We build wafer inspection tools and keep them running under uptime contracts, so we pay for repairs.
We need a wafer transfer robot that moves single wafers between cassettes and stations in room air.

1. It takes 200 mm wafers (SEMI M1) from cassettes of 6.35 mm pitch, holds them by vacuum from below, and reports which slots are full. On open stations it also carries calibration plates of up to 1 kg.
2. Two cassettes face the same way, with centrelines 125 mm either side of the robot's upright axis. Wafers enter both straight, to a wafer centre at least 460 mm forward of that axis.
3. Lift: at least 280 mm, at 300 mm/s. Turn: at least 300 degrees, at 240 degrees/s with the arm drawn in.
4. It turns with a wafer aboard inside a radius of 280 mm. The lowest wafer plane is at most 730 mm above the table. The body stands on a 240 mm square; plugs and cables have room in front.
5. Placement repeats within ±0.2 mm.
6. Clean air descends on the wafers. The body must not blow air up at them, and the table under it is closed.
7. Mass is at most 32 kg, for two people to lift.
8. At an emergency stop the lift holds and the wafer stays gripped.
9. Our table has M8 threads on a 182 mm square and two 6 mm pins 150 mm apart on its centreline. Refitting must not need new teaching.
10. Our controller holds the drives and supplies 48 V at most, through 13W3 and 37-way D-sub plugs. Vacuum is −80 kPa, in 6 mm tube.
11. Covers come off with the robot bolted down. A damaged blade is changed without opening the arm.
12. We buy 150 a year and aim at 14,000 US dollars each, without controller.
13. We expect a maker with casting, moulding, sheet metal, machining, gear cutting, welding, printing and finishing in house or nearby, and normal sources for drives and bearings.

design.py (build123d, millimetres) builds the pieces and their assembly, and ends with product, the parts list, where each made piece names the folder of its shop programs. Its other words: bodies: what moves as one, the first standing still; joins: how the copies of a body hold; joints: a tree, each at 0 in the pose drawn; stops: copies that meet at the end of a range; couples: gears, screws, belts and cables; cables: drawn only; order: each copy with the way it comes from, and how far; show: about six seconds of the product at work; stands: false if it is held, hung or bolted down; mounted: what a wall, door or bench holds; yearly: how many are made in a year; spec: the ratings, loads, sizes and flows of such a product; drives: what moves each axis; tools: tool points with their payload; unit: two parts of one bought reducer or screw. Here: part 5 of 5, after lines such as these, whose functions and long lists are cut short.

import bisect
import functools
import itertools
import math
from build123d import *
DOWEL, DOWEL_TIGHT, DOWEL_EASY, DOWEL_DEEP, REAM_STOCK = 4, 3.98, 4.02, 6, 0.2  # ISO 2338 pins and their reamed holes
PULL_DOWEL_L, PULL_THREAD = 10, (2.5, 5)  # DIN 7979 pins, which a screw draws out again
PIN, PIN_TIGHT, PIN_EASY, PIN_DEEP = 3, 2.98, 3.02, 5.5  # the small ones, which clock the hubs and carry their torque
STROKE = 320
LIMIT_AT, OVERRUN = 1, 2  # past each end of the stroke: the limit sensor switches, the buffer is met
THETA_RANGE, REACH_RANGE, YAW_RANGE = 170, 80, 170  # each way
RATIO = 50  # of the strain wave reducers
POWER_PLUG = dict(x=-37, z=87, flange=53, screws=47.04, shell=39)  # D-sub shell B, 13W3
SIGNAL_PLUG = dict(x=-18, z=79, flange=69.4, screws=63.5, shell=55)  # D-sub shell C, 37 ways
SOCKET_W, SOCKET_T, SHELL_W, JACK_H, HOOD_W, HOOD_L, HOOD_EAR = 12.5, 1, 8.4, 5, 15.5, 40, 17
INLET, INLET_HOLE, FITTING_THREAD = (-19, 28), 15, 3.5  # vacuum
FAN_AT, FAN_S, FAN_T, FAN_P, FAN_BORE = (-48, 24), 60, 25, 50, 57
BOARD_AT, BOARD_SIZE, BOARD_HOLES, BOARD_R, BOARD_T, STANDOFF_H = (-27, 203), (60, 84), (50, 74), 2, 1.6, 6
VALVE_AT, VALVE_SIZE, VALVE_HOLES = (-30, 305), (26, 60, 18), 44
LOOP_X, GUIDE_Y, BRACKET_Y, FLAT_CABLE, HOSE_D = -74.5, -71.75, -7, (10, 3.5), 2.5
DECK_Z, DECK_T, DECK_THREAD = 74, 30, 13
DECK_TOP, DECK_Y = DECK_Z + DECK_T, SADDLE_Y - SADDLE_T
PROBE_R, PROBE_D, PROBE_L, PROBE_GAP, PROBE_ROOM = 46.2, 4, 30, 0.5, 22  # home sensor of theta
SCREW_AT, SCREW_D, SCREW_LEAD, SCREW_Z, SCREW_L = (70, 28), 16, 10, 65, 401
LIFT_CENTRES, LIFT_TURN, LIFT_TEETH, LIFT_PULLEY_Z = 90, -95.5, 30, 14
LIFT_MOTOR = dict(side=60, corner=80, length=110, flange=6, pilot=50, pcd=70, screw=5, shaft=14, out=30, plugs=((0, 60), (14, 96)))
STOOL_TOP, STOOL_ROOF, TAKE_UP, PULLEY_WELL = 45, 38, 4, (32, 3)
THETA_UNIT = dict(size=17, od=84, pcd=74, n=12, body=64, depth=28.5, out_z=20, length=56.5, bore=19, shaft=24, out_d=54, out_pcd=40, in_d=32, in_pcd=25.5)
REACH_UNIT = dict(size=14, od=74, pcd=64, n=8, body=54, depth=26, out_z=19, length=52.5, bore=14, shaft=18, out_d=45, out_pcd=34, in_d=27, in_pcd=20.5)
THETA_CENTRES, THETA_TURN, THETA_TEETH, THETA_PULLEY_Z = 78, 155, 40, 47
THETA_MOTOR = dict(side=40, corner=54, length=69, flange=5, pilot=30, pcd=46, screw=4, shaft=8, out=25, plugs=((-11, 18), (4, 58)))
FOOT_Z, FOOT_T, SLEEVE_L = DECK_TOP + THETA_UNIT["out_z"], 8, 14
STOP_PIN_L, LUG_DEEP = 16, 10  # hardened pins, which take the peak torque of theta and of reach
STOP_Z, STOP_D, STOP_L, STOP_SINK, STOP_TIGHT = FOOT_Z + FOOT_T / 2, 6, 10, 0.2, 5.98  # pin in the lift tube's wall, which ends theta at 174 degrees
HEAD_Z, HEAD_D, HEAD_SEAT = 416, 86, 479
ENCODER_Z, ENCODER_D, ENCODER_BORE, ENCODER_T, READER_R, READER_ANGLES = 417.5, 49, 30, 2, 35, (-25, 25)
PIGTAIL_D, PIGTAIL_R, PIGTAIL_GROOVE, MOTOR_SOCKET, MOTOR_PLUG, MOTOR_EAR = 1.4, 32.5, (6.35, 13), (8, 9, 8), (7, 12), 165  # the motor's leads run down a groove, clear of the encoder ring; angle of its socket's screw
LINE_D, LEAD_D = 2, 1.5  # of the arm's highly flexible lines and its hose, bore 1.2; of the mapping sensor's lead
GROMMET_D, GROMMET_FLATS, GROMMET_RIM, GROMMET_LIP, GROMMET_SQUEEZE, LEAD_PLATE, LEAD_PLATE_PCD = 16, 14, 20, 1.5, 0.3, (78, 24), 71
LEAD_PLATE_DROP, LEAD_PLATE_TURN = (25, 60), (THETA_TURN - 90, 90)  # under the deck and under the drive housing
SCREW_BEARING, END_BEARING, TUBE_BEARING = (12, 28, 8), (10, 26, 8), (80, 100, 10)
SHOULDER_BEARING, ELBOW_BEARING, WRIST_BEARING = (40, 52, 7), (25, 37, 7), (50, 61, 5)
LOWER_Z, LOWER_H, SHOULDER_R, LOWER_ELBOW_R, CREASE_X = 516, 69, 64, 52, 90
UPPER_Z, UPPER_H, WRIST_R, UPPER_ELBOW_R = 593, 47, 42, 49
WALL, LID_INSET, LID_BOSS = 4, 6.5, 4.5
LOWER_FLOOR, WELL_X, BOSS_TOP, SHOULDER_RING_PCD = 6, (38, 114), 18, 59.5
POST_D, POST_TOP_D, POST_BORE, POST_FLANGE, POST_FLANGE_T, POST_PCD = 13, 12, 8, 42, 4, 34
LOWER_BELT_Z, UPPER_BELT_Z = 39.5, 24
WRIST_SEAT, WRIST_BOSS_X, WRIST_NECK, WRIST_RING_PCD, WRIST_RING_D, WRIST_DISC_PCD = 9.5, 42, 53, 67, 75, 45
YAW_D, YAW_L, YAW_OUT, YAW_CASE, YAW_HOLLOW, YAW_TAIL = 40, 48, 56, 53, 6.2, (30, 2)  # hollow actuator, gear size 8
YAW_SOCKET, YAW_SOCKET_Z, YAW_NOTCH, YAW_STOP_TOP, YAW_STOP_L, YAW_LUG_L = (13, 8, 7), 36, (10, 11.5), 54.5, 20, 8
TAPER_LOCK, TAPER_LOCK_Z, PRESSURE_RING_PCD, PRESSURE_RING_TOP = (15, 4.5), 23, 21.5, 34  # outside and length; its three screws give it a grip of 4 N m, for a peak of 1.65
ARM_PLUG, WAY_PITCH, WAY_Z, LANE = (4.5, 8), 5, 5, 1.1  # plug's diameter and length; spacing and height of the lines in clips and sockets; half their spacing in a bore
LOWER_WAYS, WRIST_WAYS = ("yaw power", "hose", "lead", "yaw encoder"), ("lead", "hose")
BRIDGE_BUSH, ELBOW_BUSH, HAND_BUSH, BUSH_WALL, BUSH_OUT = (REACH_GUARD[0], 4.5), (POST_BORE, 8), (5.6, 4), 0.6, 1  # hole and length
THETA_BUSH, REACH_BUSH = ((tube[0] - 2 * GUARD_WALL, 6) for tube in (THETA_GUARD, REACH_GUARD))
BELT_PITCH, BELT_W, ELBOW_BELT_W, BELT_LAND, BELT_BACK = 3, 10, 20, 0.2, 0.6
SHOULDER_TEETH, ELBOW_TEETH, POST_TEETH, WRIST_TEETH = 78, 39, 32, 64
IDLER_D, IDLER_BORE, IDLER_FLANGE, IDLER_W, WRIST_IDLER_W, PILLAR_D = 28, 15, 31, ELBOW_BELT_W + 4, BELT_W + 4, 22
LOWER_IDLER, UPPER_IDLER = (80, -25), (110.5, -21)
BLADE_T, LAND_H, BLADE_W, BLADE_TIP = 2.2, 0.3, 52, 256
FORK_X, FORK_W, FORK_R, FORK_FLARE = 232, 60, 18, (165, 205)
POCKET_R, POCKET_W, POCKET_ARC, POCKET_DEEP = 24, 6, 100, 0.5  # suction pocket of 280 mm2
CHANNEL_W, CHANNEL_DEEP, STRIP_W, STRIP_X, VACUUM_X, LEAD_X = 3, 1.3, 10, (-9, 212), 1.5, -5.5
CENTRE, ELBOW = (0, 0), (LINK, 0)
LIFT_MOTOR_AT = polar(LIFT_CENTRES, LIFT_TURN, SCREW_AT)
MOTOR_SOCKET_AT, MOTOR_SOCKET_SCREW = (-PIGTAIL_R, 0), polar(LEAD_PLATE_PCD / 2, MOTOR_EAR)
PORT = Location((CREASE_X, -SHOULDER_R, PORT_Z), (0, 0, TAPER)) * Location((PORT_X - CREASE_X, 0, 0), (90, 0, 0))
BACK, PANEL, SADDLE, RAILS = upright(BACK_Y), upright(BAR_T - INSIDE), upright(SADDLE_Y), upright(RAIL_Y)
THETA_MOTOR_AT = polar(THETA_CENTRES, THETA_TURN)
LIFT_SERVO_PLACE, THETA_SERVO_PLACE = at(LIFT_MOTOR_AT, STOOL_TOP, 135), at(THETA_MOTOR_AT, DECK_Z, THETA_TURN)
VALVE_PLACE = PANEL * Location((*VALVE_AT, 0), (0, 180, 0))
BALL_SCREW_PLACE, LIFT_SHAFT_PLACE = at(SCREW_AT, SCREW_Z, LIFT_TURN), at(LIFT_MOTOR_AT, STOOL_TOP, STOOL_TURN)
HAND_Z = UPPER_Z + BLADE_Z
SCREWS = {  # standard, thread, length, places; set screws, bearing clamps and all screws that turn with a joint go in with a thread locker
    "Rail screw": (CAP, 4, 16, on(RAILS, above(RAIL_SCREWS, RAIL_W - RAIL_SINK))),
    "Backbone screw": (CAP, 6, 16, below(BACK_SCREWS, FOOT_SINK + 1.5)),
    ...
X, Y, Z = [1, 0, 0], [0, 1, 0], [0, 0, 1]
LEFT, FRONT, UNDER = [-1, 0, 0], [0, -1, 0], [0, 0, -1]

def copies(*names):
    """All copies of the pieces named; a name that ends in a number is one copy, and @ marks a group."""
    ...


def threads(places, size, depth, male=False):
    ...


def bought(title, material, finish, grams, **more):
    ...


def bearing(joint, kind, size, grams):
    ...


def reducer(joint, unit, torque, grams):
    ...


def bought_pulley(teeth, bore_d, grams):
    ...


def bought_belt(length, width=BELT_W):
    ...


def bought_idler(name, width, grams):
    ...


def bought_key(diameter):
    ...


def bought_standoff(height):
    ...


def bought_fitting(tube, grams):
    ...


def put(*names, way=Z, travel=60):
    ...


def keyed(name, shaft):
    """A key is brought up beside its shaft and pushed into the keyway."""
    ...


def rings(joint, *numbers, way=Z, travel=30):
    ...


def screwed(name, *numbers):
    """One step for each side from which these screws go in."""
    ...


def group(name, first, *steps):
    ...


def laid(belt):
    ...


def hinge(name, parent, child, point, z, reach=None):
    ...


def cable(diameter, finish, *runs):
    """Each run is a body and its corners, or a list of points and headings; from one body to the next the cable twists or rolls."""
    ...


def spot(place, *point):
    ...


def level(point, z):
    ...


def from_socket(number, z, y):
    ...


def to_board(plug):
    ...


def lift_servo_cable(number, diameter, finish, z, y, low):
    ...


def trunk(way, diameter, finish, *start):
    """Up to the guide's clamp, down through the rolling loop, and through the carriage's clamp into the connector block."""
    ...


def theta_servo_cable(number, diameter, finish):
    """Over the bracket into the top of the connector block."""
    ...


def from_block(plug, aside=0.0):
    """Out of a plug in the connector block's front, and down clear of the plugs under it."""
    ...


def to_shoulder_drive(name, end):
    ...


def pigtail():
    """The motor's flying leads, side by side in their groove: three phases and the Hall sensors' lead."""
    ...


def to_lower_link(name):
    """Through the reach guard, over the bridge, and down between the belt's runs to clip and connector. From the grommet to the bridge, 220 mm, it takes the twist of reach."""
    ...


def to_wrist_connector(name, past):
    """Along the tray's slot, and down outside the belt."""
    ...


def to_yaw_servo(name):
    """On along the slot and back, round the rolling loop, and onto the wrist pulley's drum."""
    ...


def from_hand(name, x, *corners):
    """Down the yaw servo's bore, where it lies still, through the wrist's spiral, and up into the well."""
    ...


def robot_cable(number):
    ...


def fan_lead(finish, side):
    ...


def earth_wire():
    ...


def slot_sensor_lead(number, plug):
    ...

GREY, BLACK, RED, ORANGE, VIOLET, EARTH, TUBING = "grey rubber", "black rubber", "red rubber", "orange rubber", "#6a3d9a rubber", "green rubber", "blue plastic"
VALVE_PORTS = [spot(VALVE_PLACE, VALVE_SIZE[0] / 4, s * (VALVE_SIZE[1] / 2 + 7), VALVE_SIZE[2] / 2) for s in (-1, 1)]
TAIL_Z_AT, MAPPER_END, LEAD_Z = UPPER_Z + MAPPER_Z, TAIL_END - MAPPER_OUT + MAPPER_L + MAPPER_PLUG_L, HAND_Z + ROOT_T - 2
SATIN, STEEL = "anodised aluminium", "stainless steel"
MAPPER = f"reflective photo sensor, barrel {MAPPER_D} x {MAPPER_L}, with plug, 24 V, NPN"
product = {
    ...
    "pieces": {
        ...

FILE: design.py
        **reducer("Theta", THETA_UNIT, 16, (680, 200, 120)),
        **reducer("Reach", REACH_UNIT, 5.4, (483, 142, 74)),
        **bearing("Screw", "angular contact ball bearing 7001, of a preloaded back-to-back pair,", SCREW_BEARING, 22),
        **bearing("End", "deep groove ball bearing 6000", END_BEARING, 19),
        **bearing("Tube", "thin section ball bearing 6816", TUBE_BEARING, 150),
        **bearing("Shoulder", "angular contact ball bearing 71808, of a preloaded back-to-back pair,", SHOULDER_BEARING, 32),
        **bearing("Elbow", "angular contact ball bearing 71805, of a preloaded back-to-back pair,", ELBOW_BEARING, 22),
        **bearing("Wrist", "thin crossed roller bearing, preloaded,", WRIST_BEARING, 32),
        "Screw pulley": bought_pulley(LIFT_TEETH, END_BEARING[0], 23),
        "Lift pulley": bought_pulley(LIFT_TEETH, LIFT_MOTOR["shaft"], 21),
        "Drive pulley": bought_pulley(THETA_TEETH, THETA_MOTOR["shaft"], 41),
        "Screw key": bought_key(END_BEARING[0]),
        "Lift motor key": bought_key(LIFT_MOTOR["shaft"]),
        "Theta motor key": bought_key(THETA_MOTOR["shaft"]),
        "Post key": bought_key(POST_TOP_D),
        "Locking element": bought("taper locking element {} x {} x {}, slit".format(POST_TOP_D, *TAPER_LOCK), "steel", "bright steel", 2.2),
        "Stool washer": {"bought": "ISO7089 M5", "finish": STEEL},
        "Lift belt": bought_belt(270),
        "Theta belt": bought_belt(276),
        "Elbow belt": bought_belt(501, ELBOW_BELT_W),
        "Wrist belt": bought_belt(468),
        **bought_idler("Idler", IDLER_W, (26, 14)),
        **bought_idler("Wrist idler", WRIST_IDLER_W, (17, 10)),
        "Fan": bought(f"axial fan {FAN_S} x {FAN_S} x {FAN_T} with ribbed corners, 24 V 2 W, 38 m3/h", "pbt, glass-filled", "black plastic", 65),
        "Slot sensor": bought("slot photo sensor, 5 mm slot, 24 V, NPN", "pbt", "black plastic", 3),
        "Theta home sensor": bought("inductive proximity sensor, plain barrel 4 x 30, range 1.5, 24 V, NPN", "stainless steel", STEEL, 3),
        "Mapping sensor": bought(MAPPER, "stainless steel", "black plastic", 3),
        "Mapper plug": bought(MAPPER, "PA6", "black plastic", 0.3),
        "Vacuum unit": bought("vacuum supply unit: 3/2 solenoid valve 24 V 1 W, filter and vacuum switch", "pbt", "light grey plastic", 55),
        "Vacuum inlet": bought_fitting(6, 11),
        "Vacuum fitting": bought_fitting(4, 4),
        "Hose barb": bought(f"hose barb fitting M3, for {LINE_D} mm tube", "brass", "nickel", 0.5, threads=threads([Location()], 3, 2.5, True)),
        "O-ring": {"bought": "ORING 4x1", "material": "rubber FKM"},
        "Power socket": bought("D-sub panel connector, shell B, 13W3: 3 ways of 20 A and 10 of 7.5 A", "steel", "nickel", 12),
        "Signal socket": bought("D-sub panel connector, shell C, 37 ways", "steel", "nickel", 16),
        "Power plug": bought("D-sub cable plug with metal hood, shell B, 13W3: 3 ways of 20 A and 10 of 7.5 A", "zinc", "nickel", 70),
        "Signal plug": bought("D-sub cable plug with metal hood, shell C, 37 ways", "zinc", "nickel", 90),
        "Connector block": bought("harness connector block, 30 ways and one air coupling, with ten keyed plugs", "PA6", "black plastic", 26),
        "Link connector": bought(f"miniature coupling block with keyed round plugs of {ARM_PLUG[0]} mm: three electric, 3 A, and one for air", "PA6", "black plastic", 6),
        "Wrist connector": bought(f"miniature coupling block with keyed round plugs of {ARM_PLUG[0]} mm: one electric and one for air", "PA6", "black plastic", 3),
        "Motor connector": bought(f"miniature round connector, socket with ear and keyed plug of {MOTOR_PLUG[0]} mm, 3 ways of 5 A and 5 for signals", "PA6", "black plastic", 3),
        "Grommet": bought(f"strain relief grommet for a double-D hole {GROMMET_D} x {GROMMET_FLATS}, six ways, slit", "rubber", "black rubber", 1.2),
        "Cable clamp": bought("cable clamp for two flat cables and a hose", "PA6", "black plastic", 3),
        "Lead clip": bought("cable clamp, four ways", "PA6", "black plastic", 1.5),
        "Wrist clip": bought("cable clamp, two ways", "PA6", "black plastic", 1),
        **{name: bought(f"cable bush {hole} x {length}, plain", "PA6", "white plastic", 0.2)
           for name, (hole, length) in (("Theta bush", THETA_BUSH), ("Reach bush", REACH_BUSH), ("Bridge bush", BRIDGE_BUSH), ("Elbow bush", ELBOW_BUSH), ("Hand bush", HAND_BUSH))},
        "Earth lug": bought("crimp ring terminal M4, bare, 0.5-1.5 mm2", "copper, tinned", "tin", 0.6),
        "Earth lock washer": bought("spring lock washer M4, DIN 127 B, 4.1 x 7.6 x 0.9", "spring steel", "zinc steel", 0.2),
        "Port plug": bought("screw plug M12 x 1, hexagon socket", "PA6", "black plastic", 0.7, threads=threads([Location()], 12, WALL, True)),
        "Standoff": bought_standoff(STANDOFF_H),
        "Jack post": bought_standoff(JACK_H),
        "Deck standoff": bought_standoff(LEAD_PLATE_DROP[0]),
        "Head standoff": bought_standoff(LEAD_PLATE_DROP[1]),
        "Theta tube dowel": bought(f"pull dowel pin {DOWEL} m6 x {PULL_DOWEL_L} with extraction thread M{PULL_THREAD[0]}, DIN 7979", "hardened steel", "ground steel", 0.8),
        **{name: {"bought": f"ISO2338 {DOWEL}x{length}"} for name, length in (("Backbone dowel", 12), ("Deck dowel", 16), ("Bridge dowel", 12), ("Hand dowel", 12))},
        **{name: {"bought": f"ISO2338 {PIN}x{length}"} for name, length in (("Shoulder pulley dowel", 10), ("Bridge hub dowel", 10), ("Elbow dowel", 16), ("Yaw lug pin", YAW_LUG_L))},
        "Yaw stop pin": bought(f"hardened dowel pin {PIN} m6 x {YAW_STOP_L}, steel, ISO 8734", "hardened steel", "ground steel", 1.1),
        **{name: bought(f"hardened dowel pin {DOWEL} m6 x {STOP_PIN_L}, steel, ISO 8734", "hardened steel", "ground steel", 1.6) for name in ("Theta lug pin", "Reach stop pin")},
        "Theta stop pin": {"bought": f"ISO2338 {STOP_D}x{STOP_L}"},
        **{name: {"bought": f"{standard} M{size}x{length}", "finish": STEEL} for name, (standard, size, length, _) in SCREWS.items()},
    },
    "bodies": {
        "frame": copies("Base plate"),

        "ball screw": copies("Ball screw", "Screw bearing inner ring", "End bearing inner ring", "Spacer", "Lock nut", "Screw key", "Screw pulley", "Screw pulley set screw"),
        "lift rotor": copies("Lift motor shaft", "Lift motor key", "Lift pulley", "Lift pulley set screw"),
        "carriage": copies("Rail block", "Saddle", "Block screw", "Deck", "Deck screw", "Deck dowel", "Ball nut", "Ball nut screw", "Lift flag", "Flag screw", "Cable bracket", "Bracket screw",
                           "Cable clamp-2", "Clamp screw-3", "Clamp screw-4", "Connector block", "Junction screw", "Theta stop pin", "Theta home sensor", "Home sensor set screw", "Lift tube", "Lift tube screw",
                           "Motor plate", "Motor plate screw", "Theta motor", "Theta motor screw", "Theta belt", "Theta reducer housing", "Theta reducer screw", "Tube bearing outer ring",
                           "Deck standoff", "Lead plate-1", "Grommet-1", "Lead plate screw-1", "Lead plate screw-2"),
        "theta rotor": copies("Theta motor shaft", "Theta motor key", "Drive pulley", "Drive pulley set screw"),
        "theta input": copies("Theta reducer input", "Theta pulley", "Theta pulley screw"),
        "turret": copies("Theta reducer output", "Theta foot", "Foot screw", "Theta lug pin", "Theta guard", "Theta tube", "Theta tube screw", "Theta tube dowel", "Tube bearing inner ring", "Drive housing",
                         "Reach stator", "Reach windings", "Encoder reader", "Reader screw", "Reach reducer housing", "Reach reducer screw", "Shoulder cap", "Shoulder cap screw", "Reach stop pin",
                         "Shoulder bearing inner ring", "Shoulder pulley", "Shoulder pulley screw", "Shoulder pulley dowel", "Shoulder flange", "Shoulder flange screw",
                         "Theta bush", "Motor connector", "Motor connector screw", "Head standoff", "Lead plate-2", "Grommet-2", "Lead plate screw-3", "Lead plate screw-4"),
        "reach rotor": copies("Reach reducer input", "Rotor shaft", "Rotor shaft screw", "Reach rotor", "Encoder ring"),
        "lower link": copies("Reach reducer output", "Reach shaft", "Reach shaft screw", "Reach guard", "Reach bush", "Lower link", "Shoulder bearing outer ring", "Shoulder ring", "Shoulder ring screw", "Drive bridge",
                             "Bridge dowel", "Bridge hub dowel", "Bridge shim", "Bridge bush", "Bridge screw", "Bridge hub screw", "Lead clip", "Clip screw-1", "Link connector", "Link connector screw-1",
                             "Elbow belt", "Eccentric", "Eccentric screw", "Idler inner ring", "Port plug", "Lower lid", "Elbow lid", "Lower lid screw", "Elbow post", "Post screw", "Elbow bush",
                             "Post key", "Post pulley", "Locking element", "Pressure ring", "Pressure ring screw", "Elbow arbor", "Elbow arbor screw",
                             "Elbow housing", "Elbow housing screw", "Elbow ring", "Elbow ring screw", "Elbow bearing outer ring"),
        "lower idler": copies("Idler"),
        "upper link": copies("Elbow hub", "Hub flange", "Elbow bearing inner ring", "Elbow collar", "Elbow dowel", "Upper link", "Upper link screw", "Wrist belt", "Wrist eccentric", "Wrist eccentric screw",
                             "Wrist idler inner ring", "Upper lid", "Wrist lid", "Upper lid screw", "Cable tray", "Tray screw", "Wrist clip", "Clip screw-2", "Wrist connector", "Link connector screw-2",
                             "Coil cover", "Coil cover screw", "Wrist ring", "Wrist ring screw", "Wrist bearing outer ring"),
        "upper idler": copies("Wrist idler"),
        "wrist": copies("Wrist pulley", "Wrist bearing inner ring", "Wrist disc", "Wrist disc screw", "Yaw servo case", "Yaw servo screw", "Yaw stop pin"),
        "hand": copies("Yaw servo output", "Wrist arbor", "Wrist cap", "Wrist cap screw", "Yaw lug pin", "Hose barb", "O-ring", "Hand bush", "Hand dowel", "Blade", "Channel strip", "Wrist piece", "Hand screw",
                       "Tail cover", "Tail cover screw", "Mapping sensor", "Mapper plug", "Mapper set screw"),
    },
    "joins": [
        *[[pin, piece + "-1", "press"] for name, piece in (("Backbone dowel", "Base plate"), ("Deck dowel", "Deck"), ("Theta stop pin", "Lift tube"), ("Theta lug pin", "Theta foot"),
                                                           ("Theta tube dowel-1", "Theta foot"), ("Theta tube dowel-2", "Drive housing"), ("Reach stop pin", "Shoulder cap"),
                                                           ("Shoulder pulley dowel", "Shoulder cap"), ("Bridge hub dowel", "Reach shaft"), ("Bridge dowel", "Lower link"), ("Elbow dowel", "Elbow hub"),
                                                           ("Elbow bearing inner ring", "Elbow hub"), ("Yaw stop pin", "Wrist pulley"), ("Yaw lug pin", "Wrist cap"), ("Hand dowel", "Wrist cap"),
                                                           ("End bearing inner ring", "Ball screw"), ("Wrist arbor", "Yaw servo output")) for pin in copies(name)],
        *[[*copies(a, b), "glue"] for a, b in (("Theta guard", "Theta foot"), ("Reach guard", "Reach shaft"), ("Tube bearing outer ring", "Lift tube"), ("Reach stator", "Drive housing"),
                                               ("Reach rotor", "Rotor shaft"), ("Encoder ring", "Rotor shaft"), ("Channel strip", "Blade"),
                                               ("Theta bush-1", "Theta guard"), ("Theta bush-2", "Theta guard"), ("Reach bush", "Reach guard"), ("Bridge bush", "Drive bridge"),
                                               ("Elbow bush-1", "Elbow post"), ("Elbow bush-2", "Elbow post"), ("Hand bush", "Wrist cap"))],
        *[[*copies("Locking element", piece), "clamp"] for piece in ("Elbow post", "Post pulley")],
    ],
    "joints": [
        {"name": "lift", "type": "slide", "on": "frame", "moves": "carriage", "at": [0, 0, DECK_Z], "axis": Z, "range": [-OVERRUN, STROKE + OVERRUN]},
        hinge("theta", "carriage", "turret", CENTRE, FOOT_Z, THETA_RANGE),
        hinge("reach", "turret", "lower link", CENTRE, LOWER_Z + BOSS_TOP / 2, REACH_RANGE),
        hinge("elbow", "lower link", "upper link", ELBOW, LOWER_Z + LOWER_H, 2 * REACH_RANGE),
        hinge("wrist", "upper link", "wrist", CENTRE, UPPER_Z + WRIST_SEAT + WRIST_BEARING[2] / 2, REACH_RANGE),
        hinge("yaw", "wrist", "hand", CENTRE, UPPER_Z + YAW_CASE, YAW_RANGE),
        hinge("ball screw", "frame", "ball screw", SCREW_AT, SCREW_Z),
        hinge("lift rotor", "frame", "lift rotor", LIFT_MOTOR_AT, STOOL_TOP),
        hinge("theta input", "carriage", "theta input", CENTRE, DECK_TOP),
        hinge("theta rotor", "carriage", "theta rotor", THETA_MOTOR_AT, DECK_Z),
        hinge("reach rotor", "turret", "reach rotor", CENTRE, HEAD_SEAT),
        hinge("lower idler", "lower link", "lower idler", LOWER_IDLER, LOWER_Z + LOWER_BELT_Z),
        hinge("upper idler", "upper link", "upper idler", UPPER_IDLER, UPPER_Z + UPPER_BELT_Z),
    ],
    "stops": [{"joint": "lift", "at": -OVERRUN, "between": ["Saddle-1", "Buffer-1"]}, {"joint": "lift", "at": STROKE + OVERRUN, "between": ["Saddle-1", "Buffer-3"]}],
    "couples": [
        {"follows": "ball screw", "drive": "lift", "ratio": -360 / SCREW_LEAD, "between": copies("Ball screw", "Ball nut"), "unit": True},
        {"follows": "lift rotor", "drive": "ball screw", "between": copies("Lift pulley", "Screw pulley"), "belt": "Lift belt-1"},
        {"follows": "theta input", "drive": "theta", "ratio": -RATIO, "between": copies("Theta reducer input", "Theta reducer output"), "unit": True},
        {"follows": "theta rotor", "drive": "theta input", "between": copies("Drive pulley", "Theta pulley"), "belt": "Theta belt-1"},
        {"follows": "reach rotor", "drive": "reach", "ratio": -RATIO, "between": copies("Reach reducer input", "Reach reducer output"), "unit": True},
        # Each arm belt rides on its link, round a pulley that is fast to the member before, so its joint turns back
        {"follows": "elbow", "drive": "reach", "ratio": -SHOULDER_TEETH / ELBOW_TEETH, "between": copies("Elbow hub", "Shoulder pulley"), "belt": "Elbow belt-1"},
        {"follows": "wrist", "drive": "elbow", "ratio": -POST_TEETH / WRIST_TEETH, "between": copies("Wrist pulley", "Post pulley"), "belt": "Wrist belt-1"},
    ],
    "drives": [
        {"joint": "lift", "by": copies("Lift motor", "Lift motor shaft"), "rated": 350, "peak": 1050, "speed": 300, "brake": True},
        {"joint": "theta", "by": copies("Theta motor", "Theta motor shaft"), "rated": 11, "peak": 33, "speed": 240},
        {"joint": "reach", "by": copies("Reach stator", "Reach rotor"), "rated": 5.4, "peak": 18, "speed": 247},
        {"joint": "yaw", "by": copies("Yaw servo case", "Yaw servo output"), "rated": 1.8, "peak": 3.3, "speed": 300},
    ],
    "tools": [{"on": "Blade-1", "at": [FORK_X, 0, HAND_Z + BLADE_T + LAND_H], "payload_kg": 1}],  # what the arm is rated for; a 200 mm wafer weighs 53 g
    # The controller holds the breaker, the mains filter, the isolated 48 V and 24 V supplies, the four drives and the two-channel stop relay, so the robot sees no more than 48 V.
    # The pendant's stop button opens that relay, which cuts the drives' rails and lets the brake close. The control rails stay, so the wafer stays held.
    # All four encoders are absolute and need no battery: each axis knows its place at power-on, also after it was moved by hand.
    #   Earth, which bonds the frame and drains static: power plug, earth wire, stud on the base plate
    #   48 V three-phase, lift drive, 6 A (18 peak): the power plug's three 20 A contacts, lift power cable
    #   48 V three-phase, theta drive, 3 A (9 peak, for under a second): power plug, power trunk, connector block, theta power cable
    #   48 V three-phase, reach drive, 1.5 A (5 peak): power plug, power trunk, connector block, reach power cable, motor connector, pigtail
    #   24 V three-phase, yaw drive, 1.6 A (3.3 peak): power plug, power trunk, connector block, yaw power line, link connector
    #   24 V, 0.3 A, brake output: signal plug, lift encoder cable
    #   5 V, 0.15 A to each encoder: signal plug; lift encoder cable; signal trunk, connector block, theta and reach encoder cables, and by the link connector the screened yaw encoder line
    #   24 V control rail, 0.5 A: signal plug; control cable, fuse on the junction board, and from there fan, three slot sensors, valve and vacuum switch;
    #   signal trunk and connector block to the theta home sensor and, by link connector and wrist connector, to the mapping sensor. All sensors go to 24 V inputs of the controller.
    "cables": [
        robot_cable(0), robot_cable(1),  # they run on for 3 m to the controller
        earth_wire(),
        lift_servo_cable(0, 6.5, ORANGE, 84, -73, 43),
        lift_servo_cable(1, 5, VIOLET, 74, -64, 40),
        trunk(0, FLAT_CABLE[1], ORANGE, *from_socket(0, 98, -66), (POWER_PLUG["x"], -66, 262)),
        trunk(1, FLAT_CABLE[1], VIOLET, *from_socket(1, 88, -62), (SIGNAL_PLUG["x"], -62, 270)),
        trunk(2, HOSE_D, TUBING, VALVE_PORTS[1], level(VALVE_PORTS[1], 352)),
        cable(4, TUBING, ("frame", spot(PANEL, *INLET, -8), (INLET[0], -54, INLET[1]), (-66, -88, INLET[1]), (-66, -88, 254), level(VALVE_PORTS[0], 254), VALVE_PORTS[0])),
        cable(4, GREY, ("frame", *from_socket(1, 102, -79), *to_board("J1"))),
        fan_lead(RED, 1), fan_lead(BLACK, -1),
        slot_sensor_lead(0, "J3"), slot_sensor_lead(1, "J4"), slot_sensor_lead(2, "J5"),
        cable(3, BLACK, ("frame", spot(VALVE_PLACE, -7, -VALVE_SIZE[1] / 2, VALVE_SIZE[2] - 3), spot(VALVE_PLACE, -7, -VALVE_SIZE[1] / 2 - 12, VALVE_SIZE[2] - 3), *to_board("J6"))),
        theta_servo_cable(0, 4, ORANGE), theta_servo_cable(1, 4, VIOLET),
        cable(2, BLACK, ("carriage", *from_block(5), (0, -PROBE_R, 62), (0, -PROBE_R, STOP_Z - DOWEL / 2 - PROBE_GAP - PROBE_L))),
        to_shoulder_drive("reach power", level(MOTOR_SOCKET_AT, HEAD_Z - MOTOR_SOCKET[2] - MOTOR_PLUG[1])), *pigtail(),
        to_shoulder_drive("reach encoder", (READER_R - 7, 0, HEAD_Z - BOARD_T - 4)),
        *map(to_lower_link, LOWER_WAYS),
        to_yaw_servo("yaw power"), to_yaw_servo("yaw encoder"), to_wrist_connector("hose", 1), to_wrist_connector("lead", 3.2),
        from_hand("hose", 1, (VACUUM_X, 0, UPPER_Z + YAW_OUT - 5), (VACUUM_X, 0, UPPER_Z + YAW_OUT - 10), (1, 0, UPPER_Z + YAW_OUT - 24)),
        from_hand("lead", -0.8, (MAPPER_END, 0, TAIL_Z_AT), (-62, 0, TAIL_Z_AT), (-44, 0, LEAD_Z), (LEAD_X + 0.5, 0, LEAD_Z), (LEAD_X + 0.5, 0, UPPER_Z + YAW_OUT - 1), (-0.8, 0, UPPER_Z + YAW_OUT - 6)),
    ],
    "order": [
        group("backbone", "Backbone", put("Rail", way=FRONT), *screwed("Rail screw"), put("Rail block-2", "Rail block-4", way=UNDER, travel=150), put("Rail block-1", "Rail block-3", way=UNDER, travel=80),
              put("Saddle", way=FRONT), *screwed("Block screw")),
        group("support", "Screw support", *rings("Screw", 1, 2), put("Support cap"), *screwed("Support cap screw")),
        group("theta motor", "Motor plate", put("Theta motor", "Theta motor shaft"), *screwed("Theta motor screw"), keyed("Theta motor key", THETA_SERVO_PLACE), put("Drive pulley", way=UNDER),
              *screwed("Drive pulley set screw")),
        group("foot", "Theta foot", put("Theta guard", way=UNDER), put("Theta bush-1", way=UNDER), put("Theta bush-2"), put("Theta lug pin", way=FRONT)),
        *[group(f"lead plate {k}", f"Lead plate-{k}", put(f"Grommet-{k}")) for k in (1, 2)],
        group("rotor", "Rotor shaft", put("Reach rotor", way=UNDER), put("Encoder ring", way=UNDER)),
        group("reach shaft", "Reach shaft", put("Reach guard", way=UNDER), put("Reach bush", way=UNDER), put("Bridge hub dowel")),
        group("head", "Drive housing", put("Reach reducer housing", "Reach reducer output", "Reach reducer input"), *screwed("Reach reducer screw"), put("Reach stator", "Reach windings", way=UNDER),
              put("@rotor", way=UNDER), *screwed("Rotor shaft screw"), put("Encoder reader", way=UNDER), *screwed("Reader screw"), put("@reach shaft", travel=130), *screwed("Reach shaft screw"),
              put("Motor connector", "Head standoff", way=UNDER), *screwed("Motor connector screw"), put("@lead plate 2", way=UNDER), *screwed("Lead plate screw", 3, 4)),
        group("deck", "Deck", put("Theta reducer housing", "Theta reducer output", "Theta reducer input"), *screwed("Theta reducer screw"), put("Theta home sensor"), *screwed("Home sensor set screw"),
              put("Theta pulley", way=UNDER), *screwed("Theta pulley screw"), put("@theta motor", way=UNDER, travel=110), *screwed("Motor plate screw"), laid("Theta belt"),
              put("Lift flag", way=UNDER), *screwed("Flag screw"), put("@foot", travel=100), *screwed("Foot screw"),
              put("Deck standoff", way=UNDER), put("@lead plate 1", way=UNDER), *screwed("Lead plate screw", 1, 2), put("Theta tube"), put("@head", travel=90), put("Theta tube dowel", way=X, travel=12),
              *screwed("Theta tube screw"), put("Lift tube", travel=480), *screwed("Lift tube screw"), put("Theta stop pin", way=Y), *rings("Tube", 1, travel=100), put("Shoulder cap", travel=100),
              *screwed("Shoulder cap screw"), put("Reach stop pin", "Shoulder pulley dowel"), put("Cable bracket", way=FRONT), *screwed("Bracket screw"), put("Connector block", "Cable clamp-2", way=FRONT),
              *screwed("Junction screw"), *screwed("Clamp screw", 3, 4), put("Ball screw", "Ball nut", way=UNDER, travel=440), *screwed("Ball nut screw")),
        group("lift motor", "Motor stool", put("Lift motor", "Lift motor shaft"), *screwed("Lift motor screw"), keyed("Lift motor key", LIFT_SHAFT_PLACE), put("Lift pulley", way=UNDER), *screwed("Lift pulley set screw")),
        group("panel", "Front panel", put("Standoff", "Slot sensor", "Vacuum unit", "Vacuum fitting", way=Y), put("Junction board", way=Y), *screwed("Board screw"), *screwed("Sensor screw"),
              *screwed("Valve screw"), put("Power socket", "Signal socket", "Vacuum inlet", way=FRONT), put("Jack post", way=FRONT)),
        group("guide", "Cable guide", put("Cable clamp-1", way=Y), *screwed("Clamp screw", 1, 2)),
        group("top", "Top plate", put("Buffer-3", "Buffer-4", way=UNDER), put("Tube collar"), *screwed("Collar screw")),
        group("post", "Elbow post", put("Elbow bush-1", way=UNDER), put("Elbow bush-2")),
        group("lower link", "Lower link", *rings("Shoulder", 1, 2, travel=80), put("Shoulder ring"), *screwed("Shoulder ring screw"), put("@post", travel=80), put("Bridge dowel", "Lead clip", "Link connector", travel=80),
              *screwed("Post screw"), *screwed("Clip screw", 1), *screwed("Link connector screw", 1), put("Port plug", way=PORT.z_axis.direction)),
        group("shoulder pulley", "Shoulder pulley", put("Shoulder flange", way=UNDER), *screwed("Shoulder flange screw")),
        group("hub", "Elbow hub", put("Hub flange"), put("Elbow dowel")),
        group("elbow", "Elbow housing", *rings("Elbow", 1, 2), put("Elbow ring"), *screwed("Elbow ring screw"), put("@hub", way=UNDER)),
        group("wrist", "Wrist pulley", put("Yaw stop pin"), put("Yaw servo case", "Yaw servo output"), *screwed("Yaw servo screw")),
        group("upper link", "Upper link", put("Wrist clip", "Wrist connector"), *screwed("Clip screw", 2), *screwed("Link connector screw", 2), *rings("Wrist", 1, travel=60), put("Wrist ring"), *screwed("Wrist ring screw"),
              put("@wrist"), put("Wrist disc", way=UNDER), *screwed("Wrist disc screw"), put("Wrist arbor", way=UNDER), put("Coil cover", way=UNDER), *screwed("Coil cover screw")),
        group("wrist cap", "Wrist cap", put("Hose barb", way=UNDER), put("O-ring", "Hand bush", "Hand dowel", "Yaw lug pin")),
        group("blade", "Blade", put("Channel strip", way=UNDER)),
        group("wrist piece", "Wrist piece", put("Mapping sensor", "Mapper plug", way=LEFT), *screwed("Mapper set screw"), put("Tail cover", way=UNDER), *screwed("Tail cover screw")),
        {"put": copies("Base plate")},
        put("Backbone dowel", "Buffer-1", "Buffer-2", "Fan", "Earth lug"), *screwed("Fan screw"), put("Earth lock washer"), *screwed("Earth screw"),
        put("@backbone"), *screwed("Backbone screw"), put("@support"),
        # The rails place the nut, the nut the screw, and the screw its support and its cup; only then are those two screwed fast
        put("@deck", travel=480), put("Deck dowel", way=Y), *screwed("Deck screw"), put("Spacer", way=UNDER), put("Lock nut", way=UNDER), *screwed("Support screw"),
        keyed("Screw key", BALL_SCREW_PLACE), laid("Lift belt"), put("Screw pulley", way=UNDER), *screwed("Screw pulley set screw"),
        put("@lift motor", travel=520), put("Stool washer", travel=520), *screwed("Stool screw"), *rings("End", 1, travel=60), put("Bearing cup"),
        put("@panel", way=FRONT), put("@guide", way=LEFT), put("Side post-1", way=LEFT), put("Side post-2", way=X), *screwed("Bar screw"),
        put("@top", travel=120), *screwed("Top screw"), *screwed("Cup screw"),
        put("Rear cover", way=Y, travel=120), put("Front cover", way=FRONT, travel=120), *screwed("Seam screw"), *screwed("Front screw"),
        put("Power plug", "Signal plug", way=FRONT), *screwed("Plug screw"),
        put("@lower link", travel=80), put("@shoulder pulley"), *screwed("Shoulder pulley screw"), laid("Elbow belt"), put("@elbow", travel=90), *screwed("Elbow housing screw"),
        put("Idler", "Idler inner ring"), put("Eccentric"), *screwed("Eccentric screw"),
        put("Bridge shim"), put("Drive bridge"), *screwed("Bridge screw"), *screwed("Bridge hub screw"), put("Bridge bush"), put("Lower lid"), put("Elbow lid"), *screwed("Lower lid screw"),
        put("Elbow collar"), put("@upper link"), *screwed("Upper link screw"), {"put": copies("Post key"), "path": [[5, 0, 0], [0, 0, UPPER_H]]}, put("Post pulley"), laid("Wrist belt"),
        put("Locking element"), put("Pressure ring"), *screwed("Pressure ring screw"), put("Wrist idler", "Wrist idler inner ring"), put("Wrist eccentric"), *screwed("Wrist eccentric screw"),
        put("Cable tray"), *screwed("Tray screw"), put("Elbow arbor"), *screwed("Elbow arbor screw"), put("Upper lid"), put("Wrist lid"), *screwed("Upper lid screw"),
        put("@wrist cap"), *screwed("Wrist cap screw"), put("@blade"), put("@wrist piece"), *screwed("Hand screw"),
    ],
    "show": [
        {"move": {"yaw": -90, "lift": 40}, "seconds": 0.8},
        {"move": {"reach": -75}, "seconds": 0.9},
        {"move": {"lift": 50}, "seconds": 0.3},
        {"move": {"reach": 20}, "seconds": 0.9},
        {"move": {"theta": 110, "lift": 290}, "seconds": 1.3},
        {"move": {"reach": -75}, "seconds": 0.9},
        {"move": {"lift": 280}, "seconds": 0.3},
        {"move": {"reach": 0}, "seconds": 0.8},
    ],
    "stands": False,
    "mounted": ["Base plate-1"],
    "spec": {
        "grams": 27000,
        "volts": 48,
        "loads": [{"on": "Blade-1", "newtons": 9.81, "way": UNDER, "at": [FORK_X, 0, HAND_Z + BLADE_T + LAND_H]}],  # the rated kilogram
        "flows": [{"of": "air", "bar": -0.8, "in": [FORK_X - POCKET_R, 0, HAND_Z + BLADE_T - 0.5], "out": [VACUUM_X, 0, UPPER_Z + YAW_OUT - 6], "bore": 1}],  # pocket to hose; it goes on through hose and valve to the inlet
    },
}
